Hello,

We send physiotherapists and their equipment to small clinics and to patients' homes, and we build that equipment in our own workshop. We now need a powered walking exoskeleton for adults with weak or paralysed legs. It should let them rise from a bench, stand, walk and sit down again. They balance on two forearm crutches, which come with it, so they have no hand free to start a step. We plan 60 a year. Price it in the middle of its class.

One size must serve wearers of 1.6 to 1.9 m and up to 100 kg, with hips 340 to 430 mm wide, waists of 0.9 to 1.05 m and thighs of 0.5 to 0.6 m round. They wear our training shoes, sizes 42 to 45, up to 105 mm wide and 300 mm long. Hips and knees must bend to 95 degrees, and toes must not drag.

Our gait software expects 67 N m sustained, 157 N m at peak and 180 degrees a second at each hip and knee. A charge should last a one-hour session.

A therapist walks behind and must be able to hold the wearer back, with 300 N on each hand. If power fails, or someone hits the emergency stop, the wearer must not collapse. The therapist must then be able to free the joints without power and lower him. We shall have it assessed to IEC 80601-2-78.

It must pass a 900 mm doorway at any setting, and weigh no more than 25 kg without crutches. It will see sweat, dust and a short shower between van and door. Our fitters should be able to strip and repair it with ordinary hand tools.

Regards,
Head of equipment

The designer's answer:

**What the wearer asks of each joint**

The hardest moment is leaving the seat. I take 1,050 N of body and machine above the knees, 270 mm behind them, shared by two legs: 1,050 × 0.27 / 2 = 142 N m. So the 157 N m peak is really needed, and a brake has to hold more than 142 N m when power fails.

Two more cases come from standing on one leg with about 1.2 kN. On the ball of the foot, some 125 mm ahead of the ankle, it gives 150 N m there. Sideways, 120 mm off the line of the leg, it gives 144 N m through every link and lock.

**Four drives, and ankles without any**

A ball screw behind the thigh would be slim, but its lever changes with the angle. Over the knee's 114 degrees it falls to about cos 57 = 0.54 of its best at both ends, and to about 0.77 at the seat, where the most torque is needed. A drive coaxial with the joint gives the same torque everywhere, so I use one design at hips and knees. That also gives the fitters one set of spares.

I leave the ankle unpowered. Reducer, bearing, motor and brake alone weigh 1.37 kg per joint, and at the ankle the leg would have to swing them. A coil spring of 37 N/mm, squeezed about 9.4 mm at neutral and 22 mm behind the axis, lifts the toes with about 7.6 N m. A screw adjusts it.

**Keeping the drive short**

The covers stand outside the legs, so every millimetre of drive depth counts twice in the doorway. I choose a size 25 strain wave set of 100 to 1, rated 67 N m with a 157 N m peak. The motor is a frameless 85 x 13. At 30 A and 0.066 N m per amp it gives 1.98 N m, which is 198 N m at the joint before losses and about 158 at 80 percent efficiency. With 50 to 1 it would give half.

The output bearing is a 70 x 100 x 13 crossed roller that lies round the flexspline's cup; stacked below the cup it would add 11 mm. It takes the sideways moment alone: 2 × 144 / 0.084 = 3.4 kN, plus 1.2 kN of weight, against a 27.7 kN rating.

The flexspline's joint is tight. 157 N m at its 15 mm screw radius is 10.5 kN. Eight M4 screws at about 6 kN each then need a friction of 0.22, more than I trust from steel on aluminium, so a diamond-coated shim goes between.

A spring-applied brake of 1.6 N m on the motor shaft holds 160 N m at the joint. A quarter-turn knob with a coin slot, at the cover's nose, frees it without power. A hardened 6 mm pin in the link, 64 mm from the axis, runs in an arc slot of the base plate and stops the joint at both ends.

**Legs that change length and stay stiff**

Thigh and shank are each close to 0.245 of body height: 392 mm at 1.6 m and 466 mm at 1.9 m. Exchangeable links would mean a store of sizes in every van. I use sliding links instead, 370 to 490 mm from axis to axis, each clamped by two M8 screws. At 12 kN each and a friction of 0.15 they hold 3.6 kN, three times the weight on one leg.

A flat bar of 32 x 10 is too soft sideways once it is slotted. With a 6 x 10 rib along each edge, the slotted thigh link has a section modulus of about 1,110 mm³, so 144 N m gives 130 MPa. It is nearly five times as stiff as without the ribs. The material is 7075-T6, milled from cut blanks. Pieces that need welding, such as the cuff bows and the foot, are 6061, because 7075 doesn't weld well.

**Hips and trunk**

A pelvic beam behind the wearer holds a sliding carriage on each side, for 320 to 460 mm clear between the links. A plate with four M5 screws pinches each carriage. The hip arm hangs from the carriage's knuckle and splays 4 degrees either way. Two M8 set screws lock it, 27 mm from the pivot: 144 / 0.027 = 5.3 kN.

The reaction of both hips would twist the beam off the wearer's back. A 20 mm thick frame carries it up to the corset's upper screws. Even with the full 157 N m per side, its legs see at most 131 MPa at their 18 mm wide root, and the 22 x 20 bars that lead to them about 85 MPa of shear in twist. Two bars clamp corset and belts there, so the cloth isn't hung from its screw holes.

The therapist's handles stand on cranked posts, clear of the backpack. With 300 N at mid-grip, the stem's tang sees 25.5 N m at its upper screw, or 31 MPa.

**Power, stopping and cables**

Two packs of 25.55 V and 5.7 Ah hold 291 Wh. Open brakes take 28 W and the computer 5 W, which leaves about 258 W for the drives over an hour. An inertial sensor on the main board reads the lean of the trunk and starts each step, so the soles need no wiring.

One contact of the stop button opens the drives' relay. The other cuts the line that feeds brakes and gate supplies. The brakes therefore close even if the relay sticks. On each side one cable loops from backpack to hip and a second from hip to knee, each with slack at the joints.

**Sixty a year**

That means 120 of each cover. Injection moulds would hardly pay, so covers and backpack are vacuum-formed ABS, which asks for open shapes, draft and drilled holes. Small plastic pieces are printed. Housings are turned, sheet pieces are laser cut and bent, and pads, rim seals and straps are cut flat. Reducers, motors, bearings, brakes, encoders, buckles and crutches are bought.

**Assembly and service**

Each drive builds up from its base plate: bearing and hub, housing, gear, shaft, seal plate, rotor, bell with brake and stator, driver board, rim seal, cover. The link goes on last, from inside. Each leg then hangs on its hip arm by two M8 screws and two dowels. Most screws take hex keys, but bonded stators and pressed bearings make the inside of a drive a bench job.

**Check against the brief**

- Body height: met at the legs, 370 to 490 mm against 392 to 466; the fit of corset and shoulder straps is to be tested. Hip width: met, 320 to 460 mm against 340 to 430. Waist and thigh girths: to be tested on people.
- Shoes: the heel cup is 110 mm wide inside and 106 between its strap nuts, so width is met. Length is met too: the sole runs 71 + 229 = 300 mm from the heel cup's inner face to its toe. With a toe 4 mm shorter, the longest shoe would overhang.
- Bending: met, 108 degrees at the hip and 112 at the knee against 95. Toe lift: to be tested.
- Torque: the gear's ratings match, but the motor reaches the peak with almost nothing in hand. At their rated 14 A the drivers sustain about 14 × 0.066 × 100 × 0.8 = 74 N m against 67, but the heat under the closed covers has to be worked out. To be tested.
- Speed: 3,000 rpm gives 180 degrees a second and 20.7 V of back EMF. That works on a charged pack; near empty, at 21 V, hardly any torque is left at full speed. Missed there. The motors need a faster winding, and the drivers more current.
- One hour: to be tested.
- Handles: the stem meets 300 N, with 31 MPa against about 240 of yield; the whole post is to be tested.
- Power loss: missed. The brake holds a wearer at rest, 160 N m against 142, but at the usual factor of 1.5 it needs 1.5 × 142 / 100 = 2.13 N m. Only 1 mm is free between brake and rotor, so the drives may grow deeper; the doorway leaves about 55 mm a side. Lowering him by the release knobs is to be tested. One freed knee doubles the other's load to 284 N m and its brake slips, so relays must short the unpowered motors to slow him. IEC 80601-2-78 and starting steps by leaning: to be tested.
- Doorway: met. The covers span 704 mm at the widest hip, and about 790 with full splay and the longest thigh, against 900.
- Mass: missed. I estimate the trunk at 6.7 kg and each leg at 11.0 kg, together 28.7 kg. I have spent it on ribs, brakes and adjustment. Would the buyer accept that and heavier brakes? Exchangeable links would save only the overlaps, about 4 × 0.15 m at 1.2 kg/m, or 0.7 kg of the 3.7 too many.
- Sweat, dust and shower: missed at the release knobs. A gap of 0.5 mm runs round each, and a ring for it needs a seat in the sloping dome, which has to be worked out. The backpack has a seal and drains. The drive covers stand 0.8 mm off their plates, where water would run in, so each rim squeezes a 1.2 mm sponge seal by a third. Neutral silicone sealant fills the hole round each encoder reader's lead. The readers themselves lie outside the covers and get a waterproof coating. All of this is to be tested.
- Hand tools: met for settings, covers, boards and whole legs; missed inside the drives. Would whole spare drives suit the buyer?
- Price: not costed.

The leg's weakest point would be one M5 hole in the shank slider, 24 mm above the ankle, if the slider's ribs faded to 3 mm there. I estimate about 310 MPa then at 144 N m, against some 500 MPa of yield. Holding a patient takes 2.5 against breaking; 570 / 310 gives 1.8. So the ribs run past the hole at their full 10 mm. That raises the section's second moment from about 5,900 to 14,500 mm⁴, and bending at the inner face falls from 143 to 70 MPa. At the hole that makes about 310 × 70 / 143 = 152 MPa, and 570 / 152 gives 3.7. That leaves the M8 hole for the shank link's end screw weaker, 93 mm below the knee. The link's second moment there is about 14,200 mm⁴, and its outer face, 10.4 mm from the neutral axis, sees 106 MPa. With the same rise at the hole that makes about 106 × 310 / 143 = 230 MPa, and 570 / 230 gives 2.48. That just misses, so the end screw must be smaller or the link thicker there. The ends of the clamp slots in slider and thigh link, where the slotted faces see about 110 MPa, have to be worked out too, and so has the fatigue of all these places, since every step loads them. They then go first on the test rig.

The model that follows doesn't have the stronger brakes, the relays, the stronger shank link, the new motors and drivers, the knobs' rings or the readers' sealant and coating. Next:

1. Work out and test brakes and relays, strengthen the shank link, and test it, the slider and the thigh link; release waits for them.
2. Work out motors, drivers and the knobs' rings; draw them.
3. Put both questions to the buyer.

design.py (build123d, millimetres) builds the pieces and their assembly, and ends with product, the parts list, where each made piece names the folder of its shop programs. Its other words: bodies: what moves as one, the first standing still; joins: how the copies of a body hold; joints: a tree, each at 0 in the pose drawn; stops: copies that meet at the end of a range; couples: gears, screws, belts and cables; springs: their two ends; cables: drawn only; order: each copy with the way it comes from, and how far; show: about six seconds of the product at work; beside: lies by the product; carries: the load of its use; yearly: how many are made in a year; spec: the ratings, loads, sizes and flows of such a product; drives: what moves each axis; balances: it walks, flies, swims or balances. Part 1 of 5:

FILE: design.py
"""The wearer faces -x; his left side is -y."""

import functools
import math
from collections import namedtuple

from build123d import *


# ---- Skeleton ----
THIGH, SHANK, ANKLE_Z = 400, 435, 120
HALF_WIDTH = 195  # from the middle to the inner face of the links
HIP_FLEXED, SHANK_LEAN = 94.5, 1.5
KNEE_FLEXED = HIP_FLEXED - SHANK_LEAN
HIP_RANGE, KNEE_RANGE, ANKLE_RANGE = (-21, 108), (-2, 112), (-25, 15)  # flexion, and toes up
THIGH_RANGE, SHANK_RANGE, WIDTH_RANGE, SPLAY = (370, 490), (370, 490), (320, 460), 4  # from axis to axis, and clear between the links, for wearers of 1.5 to 2 m
LEFT, RIGHT = -1, 1

# ---- Stock screws and their holes ----
PITCH = {2: 0.4, 3: 0.5, 4: 0.7, 5: 0.8, 6: 1, 8: 1.25, 10: 1.5}
CLEAR = {2: 2.4, 3: 3.4, 4: 4.5, 5: 5.5, 6: 6.6, 8: 9}
CAP_HEAD = {2: 3.8, 3: 5.5, 4: 7, 5: 8.5, 6: 10, 10: 16}
BUTTON_HEAD = {3: 5.7, 4: 7.6, 5: 9.5, 6: 10.5, 8: 14}
KEY_SIZE = {2: 1.5, 3: 2.5, 4: 3, 5: 4, 6: 5, 8: 6, 10: 8}
SUNK = 2.24  # a countersunk head over its thread
EDGE, REAMER_ROOM = 0.5, 0.6  # lead-in chamfers; a blind hole is drilled so much deeper than it is reamed
SEAT, PRESS, SLIP = 0.01, 0.02, 0.02  # on the diameter: under a bearing's ring, round a pin, and the play of a pilot or a glued seat
CLINCH_HOLE, CLINCH_BODY, CLINCH_ROOM, RIVET_HOLE = {4: 5.4, 5: 6.4}, {4: 7.9, 5: 8.7}, 9.5, 4.1  # self-clinching nuts and rivets
BINDING_L, BINDING_HEAD, BARREL_D, BARREL_L, BARREL_HOLE = 4, 14, 6, 4.8, 6.2  # M4 binding screws and their barrel nuts
HEAD_HOLE = {4: 9, 6: 12}  # round a button head or a nut

# ---- Links. In a joint's frame z runs outward from the inner face of its link ----
LINK_T, LINK_W, HEAD_R, NECK_R = 10, 32, 44, 30
TONGUE_W, TONGUE_TOP, TONGUE_FROM, TONGUE_PLAY = 20, 13, 82, 0.1
RIB_W, RIB_H = 6, 10  # a rib along each edge makes every bar of the leg a channel, for 144 N m sideways
THIGH_RIBS, SHANK_RIBS = (17, 43, 262, 288), (17, 43, 268, 294)  # where they start, reach their height, leave it and end
KNEE_RIBS, SLIDER_RIBS = (100, 126, 235, 261), (-258, -232, -12, 6)  # the slider's run at full height past the ankle box's lowest screw
PLATE_Z, PLATE_T = 11, 10
PLATE_TOP = PLATE_Z + PLATE_T
SLOT_W, CLAMP_GAP = 8.5, 40
THIGH_LINK_L, THIGH_CLAMP, KNEE_PLATE_L = 292, 147, 265
NUT_BAR, NUT_RECESS = (56, 14, 8), (14.4, 6)
END_STOP, END_STOP_SCREW = (23, 13, 2), 93
SHANK_LINK_L, SHANK_CLAMP = 298, 230
SLIDER_L = SHANK_RANGE[0] - END_STOP_SCREW - BUTTON_HEAD[8] // 2  # at its shortest the slider meets the end screw
SHANK_POCKET, SHANK_POCKET_DEEP = (102, 215, 18, 6), 8  # from, to, width and corner; the stop pin and the end screw stand in full metal
TICK_W, TICK_DEEP, TICK_STEP, SHANK_TICK = 1.5, 0.3, 5, 16
HIP_PLATE = [(-67, 20), (-39, 112), (100, 112), (100, 20)]  # back and up from the hip axis
HIP_POCKET, HIP_POCKET_DEEP = [(-34, 77, 5), (44, 77, 5), (44, 104, 5), (-28, 104, 5)], 6
HIP_SCREWS, HIP_STEP = [(65, 90), (85, 90)], 20  # a further set of holes in the arm brings the hip a step back
HIP_DOWELS, HIP_DOWEL, HIP_DOWEL_DEEP = [(60, 80), (92, 100)], (8, 16), 7  # they carry the hip's torque into the arm

ROLLER_BORE, ROLLER_OD, ROLLER_W, ROLLER_PITCH, ROLLER_Z = 70, 100, 13, 84.2, 15  # crossed roller bearing 70 x 100 x 13
ROLLER_TOP, ROLLER_LIP = ROLLER_Z + ROLLER_W, 88
ROLLER_SEAL = (81.6, 87.2, 1.2)  # a lip seal in each of its faces keeps the gear's grease in: bore, outside and depth
RING_GAP, SHIM_T = 0.2, 0.15  # the gap under housing and hub, so that their screws clamp the bearing's rings; the friction shim under the flexspline
HUB_Z, HUB_FLOOR, HUB_ROOM, HUB_RIM, HUB_TOP = 6, 16, 64.4, 78, 30.5
HUB_PCD, HUB_SCREWS, DOWEL, DOWEL_L = 52, 6, 6, 12
CUP_Z, CUP_BOSS, CUP_BOSS_T, CUP_BORE, CUP_PCD, CUP_SCREWS, CUP_PD = 17, 40, 5.3, 20, 30, 8, 63.5  # strain wave cup set, size 25
SPLINE_OD, SPLINE_W, SPLINE_PCD, SPLINE_SCREWS = 85, 10, 75, 12
SPLINE_Z = CUP_Z + 21.8
SPLINE_TOP = SPLINE_Z + SPLINE_W
WAVE_PROUD, WAVE_HUB, WAVE_BORE, WAVE_KEYWAY, WAVE_SET, RATIO = 5.2, 25.1, 11, 1.8, 4, 100
WAVE_TOP = SPLINE_TOP + WAVE_PROUD
CLAMP_WASHER_T, PILOT_TOP = 2, 21
FLANGE_OD, FLANGE_TOP, FLANGE_FLAT, FLANGE_PCD, FLANGE_SCREWS = 134, 28, 57, 114, 8
HOUSING_OD, HOUSING_WEB, HOUSING_BORE, HOUSING_TOP, SPIGOT_OD, SPIGOT_TOP = 106, 31.5, 66, 51, 91, 53
BELL_PCD, BELL_SCREWS, BELL_FLANGE, BELL_ROOM, BELL_ROOF, BELL_TOP, BELL_BOSS, BOSS_TOP = 98, 6, 56, 82, 95, 99, 28, 104.5
BELL_NECK, BELL_NECK_Z, BELL_SHOULDER, ROOM_SHOULDER = 86, 80, 8, 6  # its shoulder slopes under the dome
FLANGE_FLATS, HOUSING_FLATS, HOUSING_FLAT, HOUSING_FLAT_Z = (0, 45, 135, 225, 315), range(0, 360, 60), 46.5, 34  # flats between the screws lighten housing and bell
BELL_WINDOW = (12, 33, 79)  # the leads' way out: width, from this radius, down to this height
SEAL_RING_TOP, SEAL_Z, SEAL, SEAL_BOSS, SEAL_RECESS = SPLINE_TOP + 4, 55, (15, 21, 3), 34, 65
O_RING, O_GROOVE = (82, 1.5), (82.6, 2)
MOTOR_OD, MOTOR_STACK, MOTOR_L, MOTOR_GAP_D, MOTOR_BORE, MOTOR_Z = 85, 13, 24, 63, 51, 63  # frameless motor 85 x 13
CARRIER_Z, CARRIER_FLOOR, CARRIER_ROOM, CARRIER_HUB, CARRIER_HUB_TOP = 59, 62, 48, 18, 67.5
BRAKE_OD, BRAKE_L, BRAKE_PCD, BRAKE_HUB, BRAKE_DISC = 60, 16, 53, 16, 46
RELEASE_Z, RELEASE_BOSS, RELEASE_COLLAR, RELEASE_END, RELEASE_SQUARE, RELEASE_TURN = 89, 32, 33.5, 40, 5, 90  # the cam of the brake's hand release points to the cover's nose
KNOB_D, KNOB_HOLE, KNOB_SEAT, KNOB_END, COIN_SLOT = 10, 11, 45, 54.5, 2.4  # a quarter turn frees the joint without power; the knob ends flush with the dome
BALL_BORE, BALL_OD, BALL_W, LOWER_BALL_Z, UPPER_BALL_Z, WAVE_GAP = 8, 16, 5, 14, 95.5, 0.7  # bearings 688
SHAFT_D, CLIP_GROOVE = 10, (10.5, 1.1)  # circlip DIN 471, 11 x 1
SHAFT_KEYS = [(4, 12, 46, WAVE_BORE, 2.5), (3, 7, 63.5, SHAFT_D, 1.8), (3, 7, 90, SHAFT_D, 1.8)]  # DIN 6885: width, length, middle, shaft, depth
MAGNET, SENSOR_SCREWS = (6, 2.5), [(0, -11), (0, 11)]
RING_OD, READER, READER_SCREWS, READER_WAY, READER_HOLE = 82, (41.4, 62, 15, 2), [(57, -4.5), (57, 4.5)], (70, 0), 9  # the hole passes the reader's plug
STOP_R, STOP_PIN, STOP_SLOT, STOP_DEEP = 64, (6, 16), 6.4, 6  # the pin meets the slot's metal at both ends of the joint's range
GUARD_OD, GUARD_T = 139, 0.5  # it turns with the link, and keeps clothes and grit out of stop slot and encoder
BRACKET_X, BRACKET_T, BRACKET_W, BRACKET_H, BRACKET_LEAN, BRACKET_SCREWS = 58.5, 2, 64, 63, 9, [(76, -21), (76, 21)]  # it leans in under the dome
DRIVER, DRIVER_UP, DRIVER_HOLES, STANDOFF = (64, 55), 34.5, (56, 47), (4.2, 5)
BOARD_T, BOARD_R = 1.6, 2
HIP_CABLE_WAY = (90, 22)  # back and up from the hip axis

# ---- Covers ----
COVER_R, COVER_WALL, COVER_SCREW_Z, COVER_SCREWS = 70, 2.4, 25, (90, 180, 270)
HIP_TAIL, KNEE_TAIL = (58, 8, 50), (67, 13, 33)  # centre and radius of the tail's corners
COVER_LINE = [(-1, -12), (0.4, 8, 20), (2, 15, 25), (3.5, 46, 85), (24, 80, 46), (52, 90.5, 75), (68, 91)]  # from the rim over the nose to the crown: inset, height and radius
RIM_GAP, RIM_SEAL_T = 0.8, 1.2  # a trimmed rim stands this far from its plate, and squeezes a sponge seal there
GROMMET_HOLE, GROMMET_GRIP, GROMMET_Z, KNEE_GROMMET_AT = 12, 0.3, 48, 66  # the hole lets a cable's plugs through; the knee's looks so many degrees from the tail

# ---- Ankle; places are given back and up from its axis ----
BOX_W, BOX_TOP, BOX_FOOT, BOSS_R, BOX_BACK, BOX_FLOOR, CAP_T, CAP_WALL = 78, 69, 10, 32, -9.4, -3.2, 14, 2.5
CAP_SCREWS, CAP_BOSS = [(back, up) for back in (-20, 20) for up in (7, 52)], 7
BOX_SCREWS, BOX_DOWELS, BOX_DOWEL_DEEP = [(-7, 24), (-33, 63), (33, 63)], [(0, 32), (0, 61)], 8.5  # the dowels carry the stop's force into the slider
BOX_FRONT, BOX_CEILING, BOX_ROOF, BOX_POCKET, BOX_POCKET_FLOOR = -34.5, 19, 60, (-16, 9, 39, 54), 3  # the room's front wall, its ceiling over the stirrup and its roof over the spring
PIVOT, PIVOT_L, PIVOT_PLAY, PIVOT_PRESS = 10, 26, 0.04, 0.03
BUSH_OD, BUSH_L, BUSH_FLANGE = 12, 7, 18
SPRING_L, SPRING_FREE, SPRING_OD, SPRING_WIRE, SPRING_COILS = 51, 61, 18, 3.2, 9  # 37 N/mm: it lifts the toes with 7.6 N m at neutral
PEG, PEG_R, SPRING_PLAY, TROUGH = (22, -3), 3.5, 0.5, (16, -14)  # the spring rocks on a peg of the stirrup and lies in a trough: its width and lower end
SPRING_CAP, SPRING_SOCKET, SPRING_PILOT, SPRING_SCREW = 3, (10, 2), (11.4, 5), (8, 16)  # two and a quarter turns of the screw either way give 5.3 to 9.8 N m
SADDLE_PLAY = 0.2  # of the spring's saddle across the stirrup
NOSE, NOSE_R, ANKLE_STOP, ANKLE_STOP_WAY = (-24, -4), 14, (8, 25), (8.5, 26)  # the crowned nose meets the screw end on: 6.3 kN at 150 N m
STIRRUP_W, STIRRUP_T, STIRRUP_Z, STIRRUP_FOOT, STIRRUP_EYE = 46, 6, 4, 12, 12
STIRRUP_HUB, STIRRUP_HUB_L, STIRRUP_HUB_ROOT = 20, 11.8, 1.5  # the hub holds the pin against the foot's sideways moment and runs between the bushes' flanges
BOX_LEDGE, SPUR_BACK, SPUR_TIP, SPUR_ROOT = -9, (28.5, 37), 4, -33  # toes down, the stirrup's spur meets the end of the box's rear wall: 4.4 kN at 150 N m
STIRRUP_PLAY, STIRRUP_SEAT, SHOULDER_LAND = 0.04, 3, 5  # its ground edges lie between two shoulders of the foot's bracket, which take the ankle's moment
STIRRUP_SCREW, KEEPER_SCREWS, KEEPER, KEEPER_NOTCH = (0, 60), [(-12, 25), (12, 25)], (40, 30, 4), (12, 12)
STIRRUP_SLOT, ANKLE_SETTING = 36, 4  # all three screws clamp in slots, which set the ankle's height so far either way; two lie under the keeper

# ---- Foot; x runs back from under the ankle ----
FOOT_Y, SOLE_W, TOE, HEEL, HEEL_R = 125, 116, -229, 80, 52
TREAD_T, CUSHION_T, MIDSOLE_T, FOOT_PLATE_T, INSOLE_T = 3, 5, 15, 3, 2
MIDSOLE_Z = TREAD_T + CUSHION_T
SOLE_TOP = MIDSOLE_Z + MIDSOLE_T + FOOT_PLATE_T
ANGLE_LEG, ANGLE_T, FOOT_SCREWS = 70, 12, [(x, y) for x in (-18, 18) for y in (13, 43)]
SOLE_RIB, SOLE_RIB_Y, SOLE_RIB_BEND, SOLE_CROSS_RIB = 8, 54, -165, 5  # ribs as deep as the midsole keep the bending out of the heel cup's seams
SOLE_RIB_RAMP, SOLE_RIB_TIP = (-212, -140), 30
CUP_H, CUP_T, CUP_FRONT, CUP_FRONT_H, CUP_SLOPE, CUP_REAR = 66, 3, -108, 20, -25, HEEL - 6
INSTEP_FRONT, INSTEP_PITCH, INSTEP_TILT, INSTEP_H, INSTEP_PAD_W = (-95, 37), 64, 30, 74, 108  # both straps lie square to the slope of the shoe, over one pad
INSTEP_FLANK, INSTEP_CROWN = (22, 50), (44, 34)  # the arch: how high its sides are upright, and half its width at the top, each with its radius

# ---- Cuffs; x runs forward, y outward from the bow's outer face ----
Cuff = namedtuple("Cuff", "at rear slant radius inner inner_radius front front_slant front_radius shell flap block")
THIGH_CUFF = Cuff(at=136, rear=65, slant=24, radius=27, inner=150, inner_radius=70, front=120, front_slant=32, front_radius=40, shell=(98, 244), flap=(68, 204), block=22)
SHANK_CUFF = Cuff(at=178, rear=72, slant=29, radius=32, inner=138, inner_radius=55, front=90, front_slant=22, front_radius=20, shell=(113, 243), flap=(110, 246), block=12)
WING_W, BOW_W, BOW_T, BOW_FRONT, LIP_H, LIP_T = 84, 72, 3, 60, 10, 8
SHELL_T, PAD_T, FLAP_T = 3, 5, 5
THIGH_TAPER = (14, 26)  # the thigh's shell is longest under the leg; its edge falls by these angles along the outer wall and, clear of the groin, the inner
PAD_FRONT = BOW_FRONT + 8
BLOCK, CUFF_SCREW, BLOCK_SCREW_Y, CUFF_BORE, CUFF_SINK = (40, 25), (15, 24), 36, 10, 3
REAR_BLOCK_L = BOW_W - 2 * LIP_T  # the rear block is welded between the lips, and carries their moment to the wing
LADDER_W, LADDER_T, LADDER_AT, LADDER_ANCHOR = 20, 2, 26, 53
THIGH_TAIL, THIGH_TONGUE = 30, 84  # the thigh's ladders run on round the inner side, for girths of 0.49 to 0.62 m, and its lining on under the flap
SHELL_END, STRAP_END = 28, 11.5  # on the inner side each buckle's strap is screwed to the shell, so far from the ends of both

# ---- Trunk; x runs back and z up from the middle of the hip axis ----
BEAM_X, BEAM_Z, BEAM_HALF, BEAM_H, BEAM_SOLID = (133, 167), 105, 150, 40, 26
MOUTH_FROM, MOUTH_H = 117, 45  # the beam's ends are taller, for the clamp's screws
CARRIAGE_X, CARRIAGE_H, CARRIAGE_IN, CARRIAGE_PLAY = 147, 24, 55, 0.1
CLAMP_FROM, CLAMP_T, CLAMP_PINCH, CLAMP_SCREWS = 129, 8, 0.5, (134, 145)  # a plate closes the groove's mouth round the solid carriage and pinches it
WIDTH_STOP, WIDTH_STOP_SLOT = 63, 7.4  # the head of a screw in the carriage runs in a slot of the beam
SPLAY_Y, SPLAY_BOLT, ARM_X, ARM_Z, ARM_T, FORK_X, FORK_WASHER, FORK_THREAD = HALF_WIDTH + 5, 10, 52, (70, 109), 12, (122, 183), 2, 15.5
KNUCKLE_D, KNUCKLE_BOSS = 20, 4  # the carriage ends in a bright knuckle, which shows between the cheeks of the hip arm
FORK_HALF, FORK_FLOOR, LUG_T, LUG_DROP, LUG_TIP, LUG_R = 21, 14, 14, 34, 2, 3.1  # a lug of the knuckle hangs between the two walls of the fork
SPLAY_LOCK, SPLAY_LOCK_R, LOCK_TURNS = (8, 16), 27, 2  # a set screw in each wall bears on the lug: 5.3 kN at 144 N m
BEAM_SCREWS = [(y, BEAM_Z + z) for y in (-15, 15) for z in (-12, 12)]
PACK_FRONT, PACK_SEAM, PACK_BACK, PACK_TOP, PACK_FOOT = 107, 143, 210, 418, -4
PACK_HALF, PACK_WALL, PACK_EDGE, PACK_DRAFT = 125, 3, 28, 3
SEAM_GAP, SEAM_WEB, SEAM_FLANGE = 3, 4.5, (12, 1.5)  # the rims squeeze the web of a sponge seal, whose flange laps both walls inside
COLLAR_Y, COLLAR_W, COLLAR_T, COLLAR_FIT = 119.5, 8, 4.5, 3  # a foam collar is squeezed between the beam and its notch
DRAINS, DRAIN_D = [(156, -85), (156, 85)], 4  # in the floor
DUCKTAIL, DUCKTAIL_R, DUCKTAIL_FROM = 283, 36, 112
BACK_T, BACK_HALF, BACK_Z, BACK_WINDOW = 3, 97, (85, 380), (12, 76, 124, 10)
BACK_IN = PACK_FRONT + PACK_WALL + BACK_T
POSTS, POST_D, VEST_SCREWS = [(y, z) for z in (143, 368) for y in (-75, 75)], 10, [(-75, 292), (75, 292)]
BATTERY, BATTERY_Z, BATTERY_PAD, BATTERY_PLAY = (40, 86, 134), 218, 3, 0.4
FRAME_IN, FRAME_ROOT, FRAME_W, FRAME_BAR, FRAME_EAR = BATTERY[1] + 2 * BATTERY_PLAY, 18, 10, 22, 6  # its legs taper from the root
FRAME_SCREWS = [(k * (FRAME_IN + FRAME_W / 2), z) for k in (-1, 1) for z in (109, 270)]
CRADLE_T, CRADLE_W, CRADLE_SCREWS = 2, 124, [(y, BATTERY_Z + z) for y in (-45, 45) for z in (-82, 82)]
MAIN_BOARD, MAIN_HOLES, MAIN_STANDOFF, INSULATOR_T = (120, 100), (110, 90), 10, 0.5  # the plugs' pins end 4 above an insulating sheet
COMPUTER_Z, COMPUTER_SCREWS = 345, 100
PANEL_HOLE, GASKET_T, LEG_SOCKET = 16.2, 1.2, (185, 62)
STOP_BUTTON, CHARGE_SOCKET, POWER_SWITCH = (163, 370), (170, 170), (160, 0)
HANDLE_X, HANDLE_Y, HANDLE_SCREWS, STEM_D, TANG_T, STEM_Z = 140, 180, (148, 182), 22, 12, 136  # the grips stand 40 clear of the backpack
GRIP_D, GRIP_Z, HANDLE_CAP_H, HANDLE_POST_T, HANDLE_FOOT_SCREWS = 31, (208, 326), 9, 15, (91, 119)
HANDLE_FOOT_Y, HANDLE_FOOT_T, HANDLE_CRANK_Z = 137.5, 16, (132, 144)  # the posts are cranked outward
SKID_X, SKID_ENDS, SKID_W, SKID_DROP, SKID_T = 162, (-68, 24), 130, 14, (11, 3.5)  # a wedge that runs back from the hips, and thins toward its tail
SKID_FOOT, SKID_SCREWS, INSERT = (26, 22), [(0, -40), (0, 40)], (5, 6)  # it stands off the backpack on two feet with gaskets, screwed from inside

# ---- Harness ----
VEST_Z, VEST_T, VEST_FRONT, VEST_GAP, VEST_BINDING = (100, 312), 5, -150, 70, 6
VEST_LEAN, VEST_SEAM = 8, -8  # it tapers up the chest: ahead of this line on its sides, the fronts lean back
BELT_W, BELT_T, BELT_Z, STAY_W, STAY_T = 38, 2, (132, 206, 281), 10, 1.5
VEST_REAR = PACK_FRONT - BELT_T  # the belts pass between vest and backpack
VEST_HALF = [(VEST_FRONT, 69, 85), (-130, 113, 85), (-96, 147, 85), (-52, 165, 85), (45, 165, 60), (VEST_REAR, 105, 60)]
VEST_TONGUE, VEST_BAR = (104, 229, 3), (20, 4)  # the fronts close over the tongue or draw apart on it, for girths of 0.85 to 1.1 m
SHOULDER_Y, SHOULDER_W, SHOULDER_T, CHEST_X = 75, 55, 5, -118
SHOULDER_LINE = [(PACK_FRONT, 340), (PACK_FRONT, 455, 120), (30, 585, 60), (-62, 585, 60), (CHEST_X, 530, 60), (CHEST_X, 410)]
WEB_W, WEB_T, CHEST_Z, SIDE_STRAP_Z, SIDE_STRAP_FALL = 25, 1.5, 488, 390, 35
TAB_L, TAIL_L, LOOP_REACH, LOOP_RUN = 40, 75, 11, 8  # webbing that turns back round a buckle's bar
BACK_PAD = (180, 200, 10)
CRUTCH_AT, CRUTCH_LEAN, CRUTCH_RIVET, CRUTCH_GRIP, REFLECTOR = (82, 364), 4, (3, 868), (-122, 916), (26, 2)

# ---- Bought units, from their data sheets ----
BUCKLE_W, BUCKLE_H, BUCKLE_L, BUCKLE_SOCKET, BUCKLE_SLOT, BUCKLE_BAR, BUCKLE_WALL, BUCKLE_RING = 43.5, 8.5, 63, 41, 4, 4, 1.5, 7.5
CLASP_W, CLASP_L, CLASP_H, RATCHET_BASE, RATCHET_AT = 54, 68, 10, 2.5, 20
BUCKLE_SLOT_Y, BUCKLE_BAR_H = 25.8, 7  # the webbing's way through either kind
LOCK_L, LOCK_W, LOCK_H, LOCK_SLOT = 33, 32, 4.5, 7
BUTTON_D, BUTTON_COLLAR, BUTTON_COLLAR_H, MUSHROOM, MUSHROOM_H, BUTTON_RISE, BUTTON_TRAVEL = 16, 20, 5, 30, 14, 27, 4
BUTTON_PANEL, BUTTON_MAX_PANEL, BUTTON_NUT, BUTTON_NUT_H, BUTTON_DEEP = 2, 3.5, 20, 4, 28
BUTTON_BLOCK_W, BUTTON_BLOCK_L, BUTTON_TERM_W, BUTTON_TERM_T, BUTTON_TERM_L = 8.8, 17.8, 2.8, 0.5, 6
SOCKET_NOSE, SOCKET_DEEP, PLUG_AXIS, PLUG_L = (14, 10), 20, 22, 27

# ---- Cables ----
LEG_LEAD, KNEE_LEAD, KNEE_CORE, MOTOR_LEAD, BATTERY_LEAD, SIGNAL_LEAD = 6.5, 5.5, 2.1, 3.6, 5, 2
CLIP, HIP_CLIPS, THIGH_CLIP = (10, 9), [(42, 66), (-42, 66)], 86
DRIVER_PLUGS = {"motor": (0, 14.5), "hall": (-16, 23.5), "encoder": (16, 23.5), "brake": (-14, -23.5), "reader": (0, -23.5), "left": (-27, -1.5), "right": (27, -1.5),
                "left signals": (-27, -11), "right signals": (27, -11)}
MAIN_PLUGS = {"left pack": (-34, 43), "right pack": (34, 43), "computer": (0, 44), "left leg": (-30, -43), "right leg": (30, -43),
              "left signals": (-44.5, -43), "right signals": (44.5, -43), "stop": (54, 26), "switch": (54, 12), "charge": (54, -6)}


def sin(a):
    return math.sin(math.radians(a))


def cos(a):
    return math.cos(math.radians(a))


def tan(a):
    return math.tan(math.radians(a))


def circle_of(pcd, count, first=0):
    return [(pcd / 2 * cos(first + 360 * k / count), pcd / 2 * sin(first + 360 * k / count)) for k in range(count)]


def corners_of(x, y):
    return [(i * x / 2, j * y / 2) for i in (-1, 1) for j in (-1, 1)]


KNEE = (-THIGH * sin(HIP_FLEXED), ANKLE_Z + SHANK * cos(SHANK_LEAN))
HIP = (0, KNEE[1] + THIGH * cos(HIP_FLEXED))
ANKLE = (KNEE[0] - SHANK * sin(SHANK_LEAN), ANKLE_Z)
FLANGE_HOLES = circle_of(FLANGE_PCD, FLANGE_SCREWS, 22.5)
BELL_HOLES = circle_of(BELL_PCD, BELL_SCREWS, 30)
SPLINE_HOLES = circle_of(SPLINE_PCD, SPLINE_SCREWS)
CUP_HOLES = circle_of(CUP_PCD, CUP_SCREWS)
HUB_HOLES = circle_of(HUB_PCD, HUB_SCREWS)
DOWEL_HOLES = circle_of(HUB_PCD, 2, 90)
BRAKE_HOLES = circle_of(BRAKE_PCD, 3, 60)
CUFF_HOLES = corners_of(2 * CUFF_SCREW[0], 2 * CUFF_SCREW[1])
NUT_BAR_HOLES = [(k * CLAMP_GAP / 2, 0) for k in (-1, 1)]
INSTEP_ANCHORS = [(INSTEP_FRONT[0] + along * cos(INSTEP_TILT), INSTEP_FRONT[1] + along * sin(INSTEP_TILT)) for along in (0, INSTEP_PITCH)]
ANKLE_TRAVEL = [limit + SHANK_LEAN for limit in ANKLE_RANGE]
WIDTH_TRAVEL = [width / 2 + RIB_H - HALF_WIDTH for width in WIDTH_RANGE]
UP = (Align.CENTER, Align.CENTER, Align.MIN)


# ---- Features that many pieces share; each works on the part that is being built ----
def course(corners, inset=0.0, closed=False):
    """A line through corners (x, y[, radius]), moved to its left by inset: each corner as (where its arc starts, middle, end, turn, radius)."""
    spots, out = [Vector(c[0], c[1]) for c in corners], []
    for k, corner in enumerate(corners):
        before = (spots[k] - spots[k - 1] if k or closed else spots[1] - spots[0]).normalized()
        after = (spots[(k + 1) % len(spots)] - spots[k]).normalized() if closed or k < len(spots) - 1 else before
        turn = math.degrees(math.atan2(before.cross(after).Z, before.dot(after)))
        left = Vector(-before.Y - after.Y, before.X + after.X).normalized()
        spot = spots[k] + left * inset / cos(turn / 2)
        radius = corner[2] - math.copysign(1, turn) * inset if len(corner) > 2 else 0
        reach = radius * tan(abs(turn) / 2)
        out.append((spot - before * reach, spot + left * math.copysign(radius / cos(turn / 2) - radius, turn), spot + after * reach, turn, radius))
    return out


def edges_of(bends, closed=False):
    arcs = [Edge.make_three_point_arc(*bend[:3]) for bend in bends if bend[4]]
    pairs = zip(bends, bends[1:] + bends[:closed])
    return arcs + [Edge.make_line(a[2], b[0]) for a, b in pairs if (a[2] - b[0]).length > 1e-6]


def shape_of(corners):
    """A flat face inside corners (x, y[, radius])."""
    face = Face(Wire(edges_of(course(corners, closed=True), True)))
    return face if face.normal_at().Z > 0 else -face


def band_of(corners, near, far):
    """A flat band along a line, from near to far on its left."""
    a, b = course(corners, near), course(corners, far)
    face = Face(Wire([*edges_of(a), *edges_of(b), Edge.make_line(a[0][0], b[0][0]), Edge.make_line(a[-1][0], b[-1][0])]))
    return face if face.normal_at().Z > 0 else -face


def slab(sketch, low, high, mode=Mode.ADD, plane=Plane.XY):
    extrude(plane.offset(low).location * sketch, high - low, dir=plane.z_dir, mode=mode)


def turned(profile, mode=Mode.ADD, at=Location()):
    """Revolves (radius, z) points about z."""
    half = Face(Wire.make_polygon([(r, 0, z) for r, z in profile]))
    add(at * Solid.revolve(half, 360, Axis.Z), mode=mode)


def holes(points, d, low, high, plane=Plane.XY):
    add([plane.location * Solid.make_cylinder(d / 2, high - low, Plane((x, y, low))) for x, y in points], mode=Mode.SUBTRACT)


def blind_threads(points, d, depth, plane):
    """Tapped holes that run in from a plane, with the core hole two pitches deeper."""
    core = (d - PITCH[d]) / 2
    floor = -depth - 2 * PITCH[d]
    for x, y in points:
        turned([(0, 1), (d / 2, 1), (d / 2, -depth), (core, -depth), (core, floor), (0, floor - core * tan(20))], Mode.SUBTRACT, plane.location * Pos(x, y))


def countersinks(points, d, plane):
    for x, y in points:
        turned([(0, 0), (SUNK * d / 2, 0), (0, -SUNK * d / 2)], Mode.SUBTRACT, plane.location * Pos(x, y))


def facing(origin, way):
    return Plane(origin, z_dir=way)


def inside_corners(face):
    return [v for v in face.outer_wire().vertices() if sum(face.is_inside((v.X + 0.2 * cos(a), v.Y + 0.2 * sin(a))) for a in range(7, 360, 15)) > 13]


# A strip that is cut flat and then bent: its line, the insets of its two faces, its width, the radius of its corners,
# its holes as (straight, distance along that straight, across, diameter), and how far one edge is cut back at both ends of each straight: the upper if positive.
Strip = namedtuple("Strip", "line near far width corner holes taper", defaults=(0, (), ()))


def on_strip(strip, straight, along=None, across=0.0, inset=None):
    """The plane on a strip's right-hand face, along one of its straights (its middle, if not given); z points away from the strip."""
    bends = course(strip.line, strip.near if inset is None else inset)
    start, end = bends[straight][2], bends[straight + 1][0]
    way = (end - start).normalized()
    spot = (start + end) / 2 if along is None else start + way * along if along >= 0 else end + way * along
    return Plane(spot + Vector(0, 0, across), x_dir=way, z_dir=(way.Y, -way.X, 0))


def strip_edge(strip, side):
    """How far across the upper (1) or lower (-1) edge lies at both ends of each straight."""
    return [side * (strip.width / 2 - max(side * cut, 0)) for cut in strip.taper or [0] * (2 * len(strip.line) - 2)]


def offcuts(strip):
    """What a tapered edge takes off each straight and each bend, square to the strip."""
    side, thick = math.copysign(1, sum(strip.taper)), strip.far - strip.near
    bends, heights, runs = course(strip.line, strip.near + thick / 2), strip_edge(strip, side), []
    for before, bend in zip(bends, bends[1:]):
        runs += [Edge.make_line(before[2], bend[0]), *([Edge.make_three_point_arc(*bend[:3])] if bend[4] else [])]
    for run, first, last in zip(runs, heights, heights[1:]):
        count = 1 if run.geom_type == GeomType.LINE else 8
        seats = [Plane(run @ t + Vector(0, 0, first + (last - first) * t + side * strip.width / 2), x_dir=(0, 0, 1), z_dir=run % t) for t in (k / count for k in range(count + 1))]
        if min(side * first, side * last) < strip.width / 2:
            yield Solid.make_loft([Wire.make_rect(strip.width, thick + 2, seat) for seat in seats], ruled=count == 1)


def make_strip(strip):
    thick = strip.far - strip.near
    with BuildPart() as piece:
        slab(band_of(strip.line, strip.near, strip.far), -strip.width / 2, strip.width / 2)
        for offcut in offcuts(strip) if strip.taper else ():
            add(offcut, mode=Mode.SUBTRACT)
        if strip.corner:
            tips = [course(strip.line, strip.near + thick / 2)[end][0] + Vector(0, 0, strip_edge(strip, side)[end]) for end in (0, -1) for side in (-1, 1)]
            fillet([piece.edges().sort_by(lambda e: (e.center() - tip).length)[0] for tip in tips], strip.corner)
        for straight, along, across, d in strip.holes:
            holes([(0, 0)], d, -thick - 0.1, 0.1, on_strip(strip, straight, along, across))
    return piece.part


def make_flat(sketch, thick):
    with BuildPart() as piece:
        slab(sketch, 0, thick)
    return piece.part


def make_ring(bore, outside, high):
    with BuildPart() as ring:
        Cylinder(outside / 2, high, align=UP)
        if bore:
            Hole(bore / 2)
    return ring.part


# ---- Drive: made pieces ----
def chamfered(profile):
    """A turned profile in which each (radius, z, chamfer) has its corner broken."""
    out = []
    for k, (r, z, *size) in enumerate(profile):
        near = [Vector(*profile[(k + i) % len(profile)][:2]) - Vector(r, z) for i in (-1, 1)]
        out += [tuple(Vector(r, z) + v.normalized() * size[0])[:2] for v in near] if size else [(r, z)]
    return out


FLANGE_Z, LINK_FLOOR, CUP_SEAT = PLATE_TOP + RING_GAP, HUB_Z - RING_GAP, CUP_Z - SHIM_T
HOUSING_PROFILE = chamfered([
    (ROLLER_OD / 2, FLANGE_Z, EDGE), (FLANGE_OD / 2, FLANGE_Z, EDGE), (FLANGE_OD / 2, FLANGE_TOP, EDGE), (HOUSING_OD / 2, FLANGE_TOP),
    (HOUSING_OD / 2, HOUSING_TOP, EDGE), (SPIGOT_OD / 2 - 0.02, HOUSING_TOP), (SPIGOT_OD / 2 - 0.02, SPIGOT_TOP, EDGE), (SPLINE_OD / 2, SPIGOT_TOP, EDGE),
    (SPLINE_OD / 2, SPLINE_Z), (HOUSING_BORE / 2, SPLINE_Z), (HOUSING_BORE / 2, HOUSING_WEB), (ROLLER_LIP / 2, HOUSING_WEB),
    (ROLLER_LIP / 2, ROLLER_TOP), (ROLLER_OD / 2, ROLLER_TOP)])
HUB_OD, HUB_SEAT, PILOT_D, BALL_SEAT, JOURNAL, BALL_RELIEF = ROLLER_BORE + SEAT, ROLLER_BORE + SEAT + SLIP, CUP_BORE - SLIP, BALL_OD + SLIP, BALL_BORE + 0.8 * SEAT, 13
RELIEF_Z = LOWER_BALL_Z - 2
HUB_PROFILE = chamfered([
    (0, HUB_Z), (HUB_OD / 2, HUB_Z, EDGE), (HUB_OD / 2, ROLLER_TOP), (HUB_RIM / 2, ROLLER_TOP), (HUB_RIM / 2, HUB_TOP, EDGE),
    (HUB_ROOM / 2, HUB_TOP), (HUB_ROOM / 2, HUB_FLOOR), (CUP_BOSS / 2, HUB_FLOOR), (CUP_BOSS / 2, CUP_SEAT), (PILOT_D / 2, CUP_SEAT),
    (PILOT_D / 2, PILOT_TOP, 0.3), (BALL_SEAT / 2, PILOT_TOP, 0.3), (BALL_SEAT / 2, LOWER_BALL_Z), (BALL_RELIEF / 2, LOWER_BALL_Z), (BALL_RELIEF / 2, RELIEF_Z), (0, RELIEF_Z)])
O_GROOVE_Z = (SPLINE_TOP + SEAL_RING_TOP - O_GROOVE[1]) / 2
SEAL_PLATE_PROFILE = chamfered([
    (SEAL_RECESS / 2, SPLINE_TOP), (SPLINE_OD / 2 - 0.03, SPLINE_TOP, 0.3), (SPLINE_OD / 2 - 0.03, O_GROOVE_Z), (O_GROOVE[0] / 2, O_GROOVE_Z),
    (O_GROOVE[0] / 2, O_GROOVE_Z + O_GROOVE[1]), (SPLINE_OD / 2 - 0.03, O_GROOVE_Z + O_GROOVE[1]), (SPLINE_OD / 2 - 0.03, SEAL_RING_TOP), (SEAL_BOSS / 2, SEAL_RING_TOP),
    (SEAL_BOSS / 2, SEAL_Z + SEAL[2], EDGE), (SEAL[1] / 2, SEAL_Z + SEAL[2], 0.3), (SEAL[1] / 2, SEAL_Z), (14, SEAL_Z), (14, SPLINE_TOP + 1.2), (SEAL_RECESS / 2, SPLINE_TOP + 1.2)])
SHAFT_TOP = UPPER_BALL_Z + BALL_W
SHAFT_STEPS = [(JOURNAL, LOWER_BALL_Z, LOWER_BALL_Z + BALL_W), (WAVE_BORE - SEAT, LOWER_BALL_Z + BALL_W, WAVE_TOP), (SEAL[0], WAVE_TOP, CARRIER_Z),
               (SHAFT_D - SLIP, CARRIER_Z, UPPER_BALL_Z), (BALL_BORE - SLIP, UPPER_BALL_Z, SHAFT_TOP)]  # the lower bearing is pressed on; the upper slides on with the bell
SHAFT_CHAMFERS = [(EDGE, 0), (EDGE, 0), (0, EDGE), (0, 0.3), (0, EDGE)]  # at the lower and the upper end of each step


def shaft_profile(stock=0.0):
    """With stock, the shaft as it is turned for grinding."""
    corners = [((d / 2 + stock, z, size + stock) if size else (d / 2 + stock, z)) for (d, *ends), sizes in zip(SHAFT_STEPS, SHAFT_CHAMFERS) for z, size in zip(ends, sizes)]
    return chamfered([(0, LOWER_BALL_Z), *corners, (0, SHAFT_TOP)])


MAGNETS_Z = (MOTOR_Z - 2, MOTOR_Z + MOTOR_STACK + 2)
CARRIER_PROFILE = chamfered([
    (SHAFT_D / 2, CARRIER_Z), (MOTOR_BORE / 2 + 2, CARRIER_Z), (MOTOR_BORE / 2 + 2, MAGNETS_Z[0]), (MOTOR_BORE / 2 - 0.02, MAGNETS_Z[0]),
    (MOTOR_BORE / 2 - 0.02, MAGNETS_Z[1], EDGE), (CARRIER_ROOM / 2, MAGNETS_Z[1]), (CARRIER_ROOM / 2, CARRIER_FLOOR), (CARRIER_HUB / 2, CARRIER_FLOOR),
    (CARRIER_HUB / 2, CARRIER_HUB_TOP), (SHAFT_D / 2, CARRIER_HUB_TOP)])
CARRIER_KEYWAY = SHAFT_D / 2 + 1.4
BELL_PROFILE = chamfered([
    (SPIGOT_OD / 2, HOUSING_TOP, EDGE), (HOUSING_OD / 2, HOUSING_TOP, EDGE), (HOUSING_OD / 2, BELL_FLANGE, EDGE), (SPIGOT_OD / 2, BELL_FLANGE),
    (SPIGOT_OD / 2, BELL_NECK_Z, 1), (BELL_NECK / 2, BELL_NECK_Z),
    (BELL_NECK / 2, BELL_TOP, BELL_SHOULDER), (BELL_BOSS / 2, BELL_TOP), (BELL_BOSS / 2, BOSS_TOP, EDGE), (BALL_RELIEF / 2, BOSS_TOP), (BALL_RELIEF / 2, SHAFT_TOP + WAVE_GAP),
    (BALL_OD / 2, SHAFT_TOP + WAVE_GAP), (BALL_OD / 2, BELL_ROOF, 0.3), (BELL_ROOM / 2, BELL_ROOF, ROOM_SHOULDER), (BELL_ROOM / 2, MOTOR_Z + MOTOR_STACK),
    (MOTOR_OD / 2 + 0.02, MOTOR_Z + MOTOR_STACK), (MOTOR_OD / 2 + 0.02, SPIGOT_TOP + 0.2, EDGE), (SPIGOT_OD / 2, SPIGOT_TOP + 0.2)])
COVER_THREAD, BELL_THREAD = 7, 8.5


def radial(angle, r, z):
    return facing((r * cos(angle), r * sin(angle), z), (cos(angle), sin(angle), 0))


RELEASE = Plane((0, 0, RELEASE_Z), x_dir=(0, 1, 0), z_dir=(-1, 0, 0))  # z runs from the drive's axis to the nose


def flats(angles, r, low):
    for angle in angles:
        slab(Rot(0, 0, angle) * bar_outline(r, FLANGE_OD, FLANGE_OD, 0), low, BELL_TOP, Mode.SUBTRACT)


def make_gear_housing():
    with BuildPart() as housing:
        turned(HOUSING_PROFILE)
        flats(FLANGE_FLATS, FLANGE_FLAT, PLATE_TOP)  # the first makes room for the driver's bracket
        flats(HOUSING_FLATS, HOUSING_FLAT, HOUSING_FLAT_Z)
        holes(FLANGE_HOLES, CLEAR[4], PLATE_TOP, FLANGE_TOP)
        holes(SPLINE_HOLES, 4, HOUSING_WEB, SPLINE_Z)
        blind_threads(BELL_HOLES, 3, BELL_THREAD, Plane.XY.offset(HOUSING_TOP))
        for angle in COVER_SCREWS:
            blind_threads([(0, 0)], 3, COVER_THREAD, radial(angle, FLANGE_OD / 2, COVER_SCREW_Z))
    return housing.part


def make_output_hub():
    with BuildPart() as hub:
        turned(HUB_PROFILE)
        holes(CUP_HOLES, 4, HUB_Z, CUP_Z)
        holes(HUB_HOLES, 6, HUB_Z, HUB_FLOOR)
        holes(DOWEL_HOLES, DOWEL - PRESS, HUB_Z, HUB_FLOOR)
    return hub.part


def make_clamp_washer(thick=CLAMP_WASHER_T):
    with BuildPart() as washer:
        Cylinder(CUP_BOSS / 2, thick, align=UP)
        Hole(CUP_BORE / 2)
        holes(CUP_HOLES, CLEAR[4], 0, thick)
    return washer.part


def make_seal_plate():
    with BuildPart() as plate:
        turned(SEAL_PLATE_PROFILE)
        holes(SPLINE_HOLES, CLEAR[4], SPLINE_TOP, SEAL_RING_TOP)
    return plate.part


def key_seat(middle, shaft, depth):
    return Plane((0, shaft / 2 - depth, middle), x_dir=(0, 0, 1), z_dir=(0, 1, 0))


def make_input_shaft():
    with BuildPart() as shaft:
        turned(shaft_profile())
        turned([(r / 2, z) for r, z in ((CLIP_GROOVE[0], SPLINE_Z), (12, SPLINE_Z), (12, SPLINE_Z - CLIP_GROOVE[1]), (CLIP_GROOVE[0], SPLINE_Z - CLIP_GROOVE[1]))], Mode.SUBTRACT)
        for wide, long, *seat in SHAFT_KEYS:
            with BuildSketch(key_seat(*seat)):
                SlotOverall(long, wide)
            extrude(amount=wide, mode=Mode.SUBTRACT)
    return shaft.part


def make_rotor_carrier():
    with BuildPart() as carrier:
        turned(CARRIER_PROFILE)
        with Locations((0, 0, CARRIER_Z)):
            Box(CARRIER_KEYWAY, SHAFT_KEYS[1][0], 10, align=(Align.MIN, Align.CENTER, Align.MIN), mode=Mode.SUBTRACT)
    return carrier.part


def bell_window():
    return bar_outline(BELL_WINDOW[1], HOUSING_OD / 2 + 2, BELL_WINDOW[0], 4)


def make_motor_bell():
    with BuildPart() as bell:
        turned(BELL_PROFILE)
        flats(HOUSING_FLATS, HOUSING_FLAT, HOUSING_TOP)
        slab(bell_window(), BELL_WINDOW[2], BELL_TOP, Mode.SUBTRACT)
        holes(BELL_HOLES, CLEAR[3], HOUSING_TOP, BELL_FLANGE)
        holes(BRAKE_HOLES, CLEAR[3], BELL_ROOF, BELL_TOP)
        countersinks(BRAKE_HOLES, 3, Plane.XY.offset(BELL_TOP))
        holes(SENSOR_SCREWS, 2, BELL_ROOF, BOSS_TOP)
        holes([(0, 0)], KNOB_HOLE, BRAKE_OD / 2, HOUSING_OD / 2, RELEASE)
    return bell.part


def make_release_knob():
    with BuildPart() as knob:
        with Locations((0, 0, RELEASE_COLLAR)):
            Cylinder(KNOB_D / 2, KNOB_END - RELEASE_COLLAR, align=UP)
        split(bisect_by=Plane(RELEASE.location.inverse() * release_seat().location), keep=Keep.BOTTOM)
        with BuildSketch(Plane.XY.offset(RELEASE_END + 0.3)) as square:
            Rectangle(RELEASE_SQUARE + 0.3, RELEASE_SQUARE + 0.3)
        extrude(amount=-RELEASE_END, mode=Mode.SUBTRACT)
        extrude(square.sketch, 2.2, taper=35, mode=Mode.SUBTRACT)
        with Locations((0, 0, KNOB_SEAT + 1)):
            Box(COIN_SLOT, 2 * KNOB_D, KNOB_D, align=UP, mode=Mode.SUBTRACT)
        holes([(0, 0)], CLEAR[3], RELEASE_END, KNOB_SEAT)
        holes([(0, 0)], SUNK * 3, KNOB_SEAT, COVER_R)
        countersinks([(0, 0)], 3, Plane.XY.offset(KNOB_SEAT))
    return knob.part


# In the bracket's own frame y is the drive's z.
BRACKET_FOOT = BRACKET_X + 2 * BRACKET_T * tan(45 - BRACKET_LEAN / 2)
BRACKET = Strip([(BRACKET_X - BRACKET_H * sin(BRACKET_LEAN), PLATE_TOP + BRACKET_H * cos(BRACKET_LEAN)), (BRACKET_X, PLATE_TOP, 2 * BRACKET_T), (82, PLATE_TOP)], 0, BRACKET_T, BRACKET_W, 3,
                [(0, BRACKET_H - DRIVER_UP + z, y, STANDOFF[0]) for y, z in corners_of(*DRIVER_HOLES)]
                + [(1, x - BRACKET_FOOT, y, CLEAR[4]) for x, y in BRACKET_SCREWS] + [(1, READER_WAY[0] - BRACKET_FOOT, 0, READER_HOLE + 3)])
DRIVER_SEAT = Pos(BRACKET_X, 0, PLATE_TOP) * Rot(0, -BRACKET_LEAN, 0) * Plane.YZ.location * Pos(0, DRIVER_UP)


def make_board_bracket():
    return make_strip(BRACKET)


def make_joint_guard():
    with BuildPart() as guard:
        Cylinder(GUARD_OD / 2, GUARD_T, align=UP)
        Hole(HUB_SEAT / 2 + 0.15)
        holes([(STOP_R, 0)], STOP_SLOT, 0, GUARD_T)
    return guard.part


def make_board(size, pattern):
    with BuildPart() as board:
        with BuildSketch():
            RectangleRounded(*size, BOARD_R)
        extrude(amount=BOARD_T)
        holes(corners_of(*pattern), 3.2, 0, BOARD_T)
    return board.part


def make_driver_board():
    return make_board(DRIVER, DRIVER_HOLES)


# ---- Covers ----
def egg_arcs(tail):
    """Half of a cover's outline from nose to tail, as arcs (centre, radius, from, to)."""
    x, y, r = tail
    side = (x**2 + (COVER_R - y) ** 2 - r**2) / (2 * (COVER_R - y - r))
    meet = math.degrees(math.acos(x / (side - r)))
    return [((0, 0), COVER_R, 180, 90), ((0, COVER_R - side), side, 90, meet), ((x, y), r, meet, 0)]


def egg(tail):
    arcs = [[Vector(x + r * cos(a), k * (y + r * sin(a))) for a in (start, (start + end) / 2, end)] for k in (1, -1) for (x, y), r, start, end in egg_arcs(tail)]
    face = Face(Wire([*(Edge.make_three_point_arc(*a) for a in arcs), Edge.make_line(arcs[2][2], arcs[5][2])]))
    return face if face.normal_at().Z > 0 else -face


COVER_PROFILE = Wire(edges_of(course(COVER_LINE)))


def on_dome(rim, outward, along):
    """A place on a cover and the way that it faces: the rim's outline shrinks toward the drive's axis as the profile rises."""
    (inset, high, _), way = COVER_PROFILE @ along, COVER_PROFILE % along
    normal = outward * abs(way.Y) + Vector(0, 0, abs(way.X) * rim.dot(outward) / COVER_R)
    return rim * (1 - inset / COVER_R) + Vector(0, 0, PLATE_TOP + high), normal.normalized()


def on_rim(arc, angle):
    outward = Vector(cos(angle), sin(angle))
    return Vector(arc[0]) + outward * arc[1], outward


@functools.cache
def dome(tail, wall=0.0):
    """A cover's outer body, or with wall the room inside it; both run on below the rim."""
    half = [on_rim(arc, arc[2] + (arc[3] - arc[2]) * k / count) for arc, count in zip(egg_arcs(tail), (6, 4, 5)) for k in range(count)]
    half += [(Vector(tail[0] + tail[2], y), Vector(1, 0)) for y in (tail[1], 0)]
    rim = half + [(Vector(p.X, -p.Y), Vector(n.X, -n.Y)) for p, n in half[-2:0:-1]]
    steps, sections, last = [0.0], [], 29
    for (a, _), (b, _) in zip(rim, rim[1:] + rim[:1]):
        steps.append(steps[-1] + (b - a).length)
    for k in range(last + 1):
        spots = [place - normal * wall for place, normal in (on_dome(*at, k / last) for at in rim)]
        if k in (0, last):  # both ends are flat
            spots = [Vector(p.X, p.Y, spots[0].Z) for p in spots]
        sections.append(Wire([Edge.make_spline(spots, periodic=True, parameters=steps)]))
    return Solid.make_loft(sections)

def cover_seat(rim, outward, z):
    along = min((k / 500 for k in range(501)), key=lambda t: abs(PLATE_TOP + (COVER_PROFILE @ t).Y - z))
    return facing(*on_dome(rim, outward, along))


@functools.cache
def release_seat():
    return cover_seat(Vector(-COVER_R, 0), Vector(-1, 0), RELEASE_Z)


@functools.cache
def grommet_seats(tail):
    """Where cables pass a cover: the hip's tail, and both flanks of the knee's."""
    if tail == HIP_TAIL:
        return [cover_seat(Vector(tail[0] + tail[2], 0), Vector(1, 0), GROMMET_Z)]
    flank = on_rim(egg_arcs(tail)[1], KNEE_GROMMET_AT)
    return [cover_seat(*(Vector(v.X, k * v.Y) for v in flank), GROMMET_Z) for k in (-1, 1)]


def make_cover(tail):
    with BuildPart() as cover:
        add(dome(tail))
        add(dome(tail, COVER_WALL), mode=Mode.SUBTRACT)
        split(bisect_by=Plane.XY.offset(PLATE_TOP + RIM_GAP))
        for angle in COVER_SCREWS:
            holes([(0, 0)], CLEAR[3], -5, 1, radial(angle, COVER_R, COVER_SCREW_Z))
        for seat in grommet_seats(tail):
            holes([(0, 0)], GROMMET_HOLE, -5, 1, seat)
        holes([(0, 0)], KNOB_HOLE, BRAKE_OD / 2, COVER_R, RELEASE)
    return cover.part


def make_hip_cover():
    return make_cover(HIP_TAIL)


def make_knee_cover():
    return make_cover(KNEE_TAIL)


def make_rim_seal(tail):
    """Cut flat from sponge, as wide as the cover's rim; the rim squeezes it."""
    with BuildPart() as seal:
        slab(egg(tail), PLATE_TOP, PLATE_TOP + RIM_SEAL_T)
        add(dome(tail, COVER_WALL), mode=Mode.SUBTRACT)
    return seal.part


def make_hip_rim_seal():
    return make_rim_seal(HIP_TAIL)


def make_knee_rim_seal():
    return make_rim_seal(KNEE_TAIL)


# ---- Base plates of the drives ----
STOP_LAG = math.degrees((STOP_PIN[0] - STOP_SLOT) / 2 / STOP_R)


def stop_angles(joint, hand):
    """The centres of the arc slot's ends, from the tail."""
    low, high = (90 + HIP_RANGE[0], 90 + HIP_RANGE[1]) if joint == "hip" else (180 - KNEE_RANGE[1], 180 - KNEE_RANGE[0])
    return sorted((hand * (low - STOP_LAG), hand * (high + STOP_LAG)))


def stop_slot(joint, hand):
    with BuildSketch(mode=Mode.PRIVATE) as slot:
        SlotArc(Edge.make_circle(STOP_R, Plane.XY, *stop_angles(joint, hand)), STOP_SLOT)
    return slot.sketch


def reader_pocket():
    return bar_outline(36, 76, READER[2] + 1, 3.5)


def drive_seat(joint, hand):
    """Bearing seat, stop slot, reader pocket and threads of a base plate."""
    turned([(0, PLATE_Z), (ROLLER_LIP / 2, PLATE_Z), (ROLLER_LIP / 2, ROLLER_Z), (ROLLER_OD / 2, ROLLER_Z), (ROLLER_OD / 2, PLATE_TOP - EDGE),
            (ROLLER_OD / 2 + EDGE, PLATE_TOP), (0, PLATE_TOP)], Mode.SUBTRACT)
    slab(stop_slot(joint, hand), PLATE_Z, PLATE_Z + STOP_DEEP, Mode.SUBTRACT)
    slab(reader_pocket(), PLATE_Z, ROLLER_Z, Mode.SUBTRACT)
    holes([READER_WAY], READER_HOLE, PLATE_Z, PLATE_TOP)
    holes(FLANGE_HOLES + BRACKET_SCREWS, 4, PLATE_Z, PLATE_TOP)
    holes(READER_SCREWS, 2, PLATE_Z, PLATE_TOP)


def hip_side(points, hand):
    return [(x, -hand * up, *r) for x, up, *r in points]


def hip_plate_outline(hand):
    with BuildSketch() as outline:
        add(egg(HIP_TAIL))
        add(shape_of(hip_side([HIP_PLATE[0], (*HIP_PLATE[1], 10), (*HIP_PLATE[2], 6), HIP_PLATE[3]], hand)))
        fillet([v for v in inside_corners(outline.face()) if v.X > 0], 12)
    return outline.sketch


def make_hip_plate(hand):
    with BuildPart() as plate:
        slab(hip_plate_outline(hand), PLATE_Z, PLATE_TOP)
        drive_seat("hip", hand)
        slab(shape_of(hip_side(HIP_POCKET, hand)), PLATE_Z, PLATE_Z + HIP_POCKET_DEEP, Mode.SUBTRACT)
        holes(hip_side(HIP_SCREWS, hand), CLEAR[8], PLATE_Z, PLATE_TOP)
        holes(hip_side(HIP_DOWELS, hand), HIP_DOWEL[0] - 0.2, PLATE_Z, PLATE_Z + HIP_DOWEL_DEEP + REAMER_ROOM)
        holes(hip_side(HIP_DOWELS, hand), HIP_DOWEL[0] - PRESS, PLATE_Z, PLATE_Z + HIP_DOWEL_DEEP)
        holes(hip_side([HIP_CABLE_WAY], hand), GROMMET_HOLE, PLATE_Z, PLATE_TOP)
    return plate.part


def make_left_hip_plate():
    return make_hip_plate(LEFT)


def make_right_hip_plate():
    return make_hip_plate(RIGHT)


def bar_outline(start, end, wide, corner):
    return shape_of([(start, -wide / 2, corner), (end, -wide / 2, corner), (end, wide / 2, corner), (start, wide / 2, corner)])


def rib_outlines(ribs):
    return [Pos(0, k * (LINK_W - RIB_W) / 2) * bar_outline(ribs[0], ribs[3], RIB_W, 0) for k in (-1, 1)]


def edge_ribs(ribs, foot, way):
    """The two ribs of a bar, which stand on the face at z = foot."""
    side = shape_of([(x, foot + way * high) for x, high in zip(ribs, (0, RIB_H, RIB_H, 0))])
    for y in (-LINK_W / 2, LINK_W / 2 - RIB_W):
        slab(side, y, y + RIB_W, plane=Plane.XZ)


def wing_screws(cuff):
    return [(cuff.at + x, y) for x, y in CUFF_HOLES] + [(cuff.at, k * BLOCK_SCREW_Y) for k in (-1, 1)]


def wing_holes(cuff, top):
    holes(wing_screws(cuff), CLEAR[5], top - LINK_T, top)
    holes(wing_screws(cuff), CUFF_BORE, top - CUFF_SINK, top)


KNEE_CLAMPS = [(THIGH - THIGH_CLAMP - k * CLAMP_GAP, 0) for k in (0, 1)]
GROOVE_FROM = THIGH_RANGE[0] - THIGH_LINK_L - 4


def knee_groove():
    return bar_outline(GROOVE_FROM, KNEE_PLATE_L + 10, TONGUE_W, 3.5)


def knee_plate_outline():
    with BuildSketch() as outline:
        add(egg(KNEE_TAIL))
        add(bar_outline(0, THIGH_CUFF.at + BOW_W / 2, WING_W, 8))
        add(bar_outline(0, KNEE_PLATE_L, LINK_W, 4))
        fillet(inside_corners(outline.face()), 8)
    return outline.sketch


def make_knee_plate(hand):
    with BuildPart() as plate:
        slab(knee_plate_outline(), PLATE_Z, PLATE_TOP)
        edge_ribs(KNEE_RIBS, PLATE_TOP, 1)
        drive_seat("knee", hand)
        slab(knee_groove(), PLATE_Z, TONGUE_TOP, Mode.SUBTRACT)
        holes(KNEE_CLAMPS, SLOT_W, PLATE_Z, PLATE_TOP)
        wing_holes(THIGH_CUFF, PLATE_TOP)
    return plate.part


def make_left_knee_plate():
    return make_knee_plate(LEFT)


def make_right_knee_plate():
    return make_knee_plate(RIGHT)


# ---- Links; x runs down the limb ----
def link_outline(length, cuff=None):
    with BuildSketch() as outline:
        Circle(HEAD_R)
        add(bar_outline(0, length, LINK_W, 4))
        fillet(inside_corners(outline.face()), NECK_R)
        if cuff:
            add(bar_outline(cuff.at - BOW_W / 2, cuff.at + BOW_W / 2, WING_W, 8))
            fillet(inside_corners(outline.face()), 8)
    return outline.sketch


def tongue_outline(length):
    return bar_outline(TONGUE_FROM, length - 4, TONGUE_W - TONGUE_PLAY, 3)


def link_head():
    """The seat on the output hub, and the stop pin's hole."""
    turned([(0, LINK_FLOOR), (HUB_SEAT / 2, LINK_FLOOR), (HUB_SEAT / 2, LINK_T - EDGE), (HUB_SEAT / 2 + EDGE, LINK_T), (0, LINK_T)], Mode.SUBTRACT)
    holes(HUB_HOLES, CLEAR[6], 0, HUB_Z)
    countersinks(HUB_HOLES, 6, facing((0, 0, 0), (0, 0, -1)))
    holes(DOWEL_HOLES, DOWEL + SLIP, 0, HUB_Z)
    holes([(STOP_R, 0)], STOP_PIN[0] - PRESS, 0, LINK_T)


def clamp_slot(first, last):
    """The slot in which two M8 screws run from first to last."""
    with BuildSketch() as slot:
        with Locations(((first + last) / 2, 0)):
            SlotOverall(last - first + 8, SLOT_W)
    return slot.sketch


def ticks(first, last, y):
    """A length scale: each tick as (x, from y, to y); every other one is longer."""
    return [(x, y, y + (4.5 if k % 2 == 0 else 2.5)) for k, x in enumerate(range(first, last + 1, TICK_STEP))]


def engrave(scale, top):
    with BuildSketch() as marks:
        for x, y0, y1 in scale:
            with Locations((x, (y0 + y1) / 2)):
                SlotCenterToCenter(y1 - y0, TICK_W, rotation=90)
    slab(marks.sketch, top - TICK_DEEP, top, Mode.SUBTRACT)


THIGH_SLOT = (THIGH_CLAMP + THIGH_RANGE[0] - THIGH, THIGH_CLAMP + CLAMP_GAP + THIGH_RANGE[1] - THIGH)
THIGH_SCALE = ticks(THIGH_RANGE[0] - KNEE_PLATE_L, THIGH_RANGE[1] - KNEE_PLATE_L, 12.5)
SHANK_THREADS = [(SHANK_CLAMP, 0), (SHANK_CLAMP + CLAMP_GAP, 0), (END_STOP_SCREW, 0)]
SLIDER_SLOT = (SHANK_CLAMP - SHANK_RANGE[1], SHANK_CLAMP + CLAMP_GAP - SHANK_RANGE[0])
